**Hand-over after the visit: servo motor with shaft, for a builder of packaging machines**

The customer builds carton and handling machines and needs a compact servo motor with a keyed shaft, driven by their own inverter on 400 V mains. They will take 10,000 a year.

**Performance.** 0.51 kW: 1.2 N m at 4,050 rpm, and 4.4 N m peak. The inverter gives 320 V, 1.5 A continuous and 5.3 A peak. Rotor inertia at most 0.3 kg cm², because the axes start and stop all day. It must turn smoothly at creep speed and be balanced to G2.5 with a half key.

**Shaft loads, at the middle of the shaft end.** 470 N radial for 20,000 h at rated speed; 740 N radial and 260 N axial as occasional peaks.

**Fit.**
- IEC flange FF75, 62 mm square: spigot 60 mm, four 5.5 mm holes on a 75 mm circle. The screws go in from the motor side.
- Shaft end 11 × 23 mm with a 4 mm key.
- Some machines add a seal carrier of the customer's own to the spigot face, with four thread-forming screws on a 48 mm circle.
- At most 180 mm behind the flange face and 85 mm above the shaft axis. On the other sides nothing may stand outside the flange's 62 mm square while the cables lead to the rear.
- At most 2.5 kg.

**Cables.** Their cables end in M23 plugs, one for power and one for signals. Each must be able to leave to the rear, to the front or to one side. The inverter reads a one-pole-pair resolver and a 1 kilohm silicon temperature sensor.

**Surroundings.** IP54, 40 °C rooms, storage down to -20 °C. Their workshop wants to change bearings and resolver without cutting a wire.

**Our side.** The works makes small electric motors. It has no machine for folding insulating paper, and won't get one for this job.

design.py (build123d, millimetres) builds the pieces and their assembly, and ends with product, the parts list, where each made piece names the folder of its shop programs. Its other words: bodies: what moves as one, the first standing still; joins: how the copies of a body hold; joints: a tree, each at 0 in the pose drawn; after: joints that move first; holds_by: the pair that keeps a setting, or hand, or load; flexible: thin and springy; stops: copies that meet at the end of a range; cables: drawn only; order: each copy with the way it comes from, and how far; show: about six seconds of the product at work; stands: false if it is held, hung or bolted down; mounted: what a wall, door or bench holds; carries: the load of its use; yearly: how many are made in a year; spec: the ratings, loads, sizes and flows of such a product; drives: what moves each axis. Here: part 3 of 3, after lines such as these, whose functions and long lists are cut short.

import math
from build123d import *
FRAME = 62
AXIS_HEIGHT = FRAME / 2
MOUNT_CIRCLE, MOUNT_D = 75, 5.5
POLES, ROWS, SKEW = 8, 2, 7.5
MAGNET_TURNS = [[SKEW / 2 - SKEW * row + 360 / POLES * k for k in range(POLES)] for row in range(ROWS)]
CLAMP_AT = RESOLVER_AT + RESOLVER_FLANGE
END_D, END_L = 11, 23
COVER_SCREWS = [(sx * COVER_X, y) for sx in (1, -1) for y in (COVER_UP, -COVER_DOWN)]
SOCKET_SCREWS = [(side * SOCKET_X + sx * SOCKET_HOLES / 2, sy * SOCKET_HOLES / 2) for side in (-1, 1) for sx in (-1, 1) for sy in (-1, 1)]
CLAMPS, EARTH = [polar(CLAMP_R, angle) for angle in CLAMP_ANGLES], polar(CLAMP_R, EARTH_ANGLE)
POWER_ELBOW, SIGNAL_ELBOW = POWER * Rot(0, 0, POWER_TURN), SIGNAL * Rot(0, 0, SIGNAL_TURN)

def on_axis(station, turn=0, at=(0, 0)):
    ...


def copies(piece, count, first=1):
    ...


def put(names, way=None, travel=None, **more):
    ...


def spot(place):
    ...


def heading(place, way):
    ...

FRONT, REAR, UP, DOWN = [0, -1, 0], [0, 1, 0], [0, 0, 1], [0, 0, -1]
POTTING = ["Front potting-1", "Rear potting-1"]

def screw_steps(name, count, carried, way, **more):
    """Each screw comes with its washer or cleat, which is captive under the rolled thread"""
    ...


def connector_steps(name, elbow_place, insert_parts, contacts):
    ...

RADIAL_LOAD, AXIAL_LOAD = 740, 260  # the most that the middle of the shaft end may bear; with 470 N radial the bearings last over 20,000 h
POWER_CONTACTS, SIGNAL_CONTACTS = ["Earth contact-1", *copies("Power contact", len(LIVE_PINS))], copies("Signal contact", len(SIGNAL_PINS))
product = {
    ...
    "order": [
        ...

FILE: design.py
        {"group": "rotor", "steps": [
            put("Shaft-1"),
            put("Balance ring-1", REAR, 130),
            put("Core key-1", UP, 10),
            put("Core key-2", DOWN, 10),
            *[put(name, REAR, 130) for name in (*copies("Rotor core", ROWS), "Balance ring-2")],
            *[put(f"Rotor magnet-{row * POLES + k + 1}", heading(on_axis(0, turn), (0, 1, 0)), 10) for row, turns in enumerate(MAGNET_TURNS) for k, turn in enumerate(turns)],
            put("Rotor band-1", in_place="wound"),
            put("Resolver key-1", UP, 10),
            put(["Front bearing inner ring-1", "Front bearing outer ring-1", *copies("Front bearing seal", 2)], FRONT, 55),
        ]},
        {"group": "front end", "steps": [put("Front shield-1"), put("Front O-ring-1", REAR, 20)]},
        {"group": "rear end", "steps": [put("Rear shield-1"), put("Rear O-ring-1", FRONT, 15), put(["Rear bearing inner ring-1", "Rear bearing outer ring-1"], FRONT, 20),
                                       put("Rear shim-1", FRONT, 15), put("Rear circlip-1", FRONT, 15), put(copies("Tie O-ring", 4), FRONT, 10)]},
        put("Housing-1"),
        put("Frame dowel-1", FRONT, 15),
        put("Frame dowel-2", REAR, 15),
        put("@stator", REAR, 100),
        put("Stator pin-1", UP, 10),  # set half way beforehand, it guides the first tooth's groove; then it is driven home
        *[put(name, in_place="poured") for name in POTTING],  # under vacuum, round a mandrel
        put("@front end", FRONT, 30),
        put("@rear end", REAR, 30),
        put(copies("Tie screw", 4), REAR, 155),
        put("@rotor", FRONT, 165),  # a sleeve backs the rear bearing's inner ring while the journal is pressed in
        put("Wave washer-1", FRONT, 40),
        put("Support ring-1", FRONT, 40),
        put("Front circlip-1", FRONT, 40),
        put(copies("Lead tie", 2), in_place="tied"),
        put(copies("Plate O-ring", 2), UP, 10),
        put("Connector plate-1", UP, 10),
        put(copies("Connector O-ring", 2), UP, 10),
        # Flange and elbow come as one unit; the elbow is swivelled aside to reach each screw
        put(["Power connector flange-1", "Signal connector flange-1"], UP, 15),
        *screw_steps("Connector", len(SOCKET_SCREWS), "Connector washer", UP),
        # Each elbow comes wired; its plugs and the earth lug pass down through the neck and the lead way
        *connector_steps("Power", POWER_ELBOW, ["Power insert-1", "Earthing spring-1"], POWER_CONTACTS),
        *connector_steps("Signal", SIGNAL_ELBOW, ["Signal insert-1"], SIGNAL_CONTACTS),
        put("Earth lug-1", REAR, 35),
        *screw_steps("Earth", 1, "Earth washer", REAR),
        put(["Power plug-1", "Sensor plug-1"], REAR, 40),
        put("Resolver spacer-1", REAR, 40),
        put(["Resolver rotor-1", "Resolver stator-1"], REAR, 40),
        put("Resolver nut-1", REAR, 25),
        *screw_steps("Clamp", len(CLAMPS), "Resolver clamp", REAR, turn=[{"at": spot(on_axis(CLAMP_AT, 0, at)), "axis": REAR, "angle": 180} for at in CLAMPS]),
        put("Resolver plug-1", REAR, 15),
        put("Cover gasket-1", REAR, 10),
        put("Rear cover-1", REAR, 15),
        *screw_steps("Cover", len(COVER_SCREWS), "Cover washer", REAR),
        put("Rating label-1", UP, 10),
        put("Hot-surface sign-1", UP, 10),
        put("Key-1", UP, 10),
    ],
    "show": [
        {"move": {"shaft": 90}, "seconds": 0.7},
        {"move": {"shaft": 180}, "seconds": 0.7},
        {"move": {"shaft": -180}, "seconds": 1.4},
        {"move": {"shaft": 1080}, "seconds": 3.2, "steady": True},
    ],
    "stands": False,
    "mounted": ["Front shield-1"],
    "carries": [{"on": ["Shaft-1"], "newtons": RADIAL_LOAD}],
    "spec": {
        "size": [FRAME, 185, None], "grams": 2200, "mates": [["Front shield-1", f"PCD {MOUNT_CIRCLE}"]],
        "volts": 400, "watts": 510, "ip": 54,
        "loads": [{"joint": "shaft", "newton_metres": 4.4}, {"on": "Shaft-1", "newtons": RADIAL_LOAD, "way": [0, 0, -1], "at": [0, -END_L / 2, AXIS_HEIGHT]},
                  {"on": "Shaft-1", "newtons": AXIAL_LOAD, "way": REAR, "at": [0, -END_L, AXIS_HEIGHT]}],
    },
}
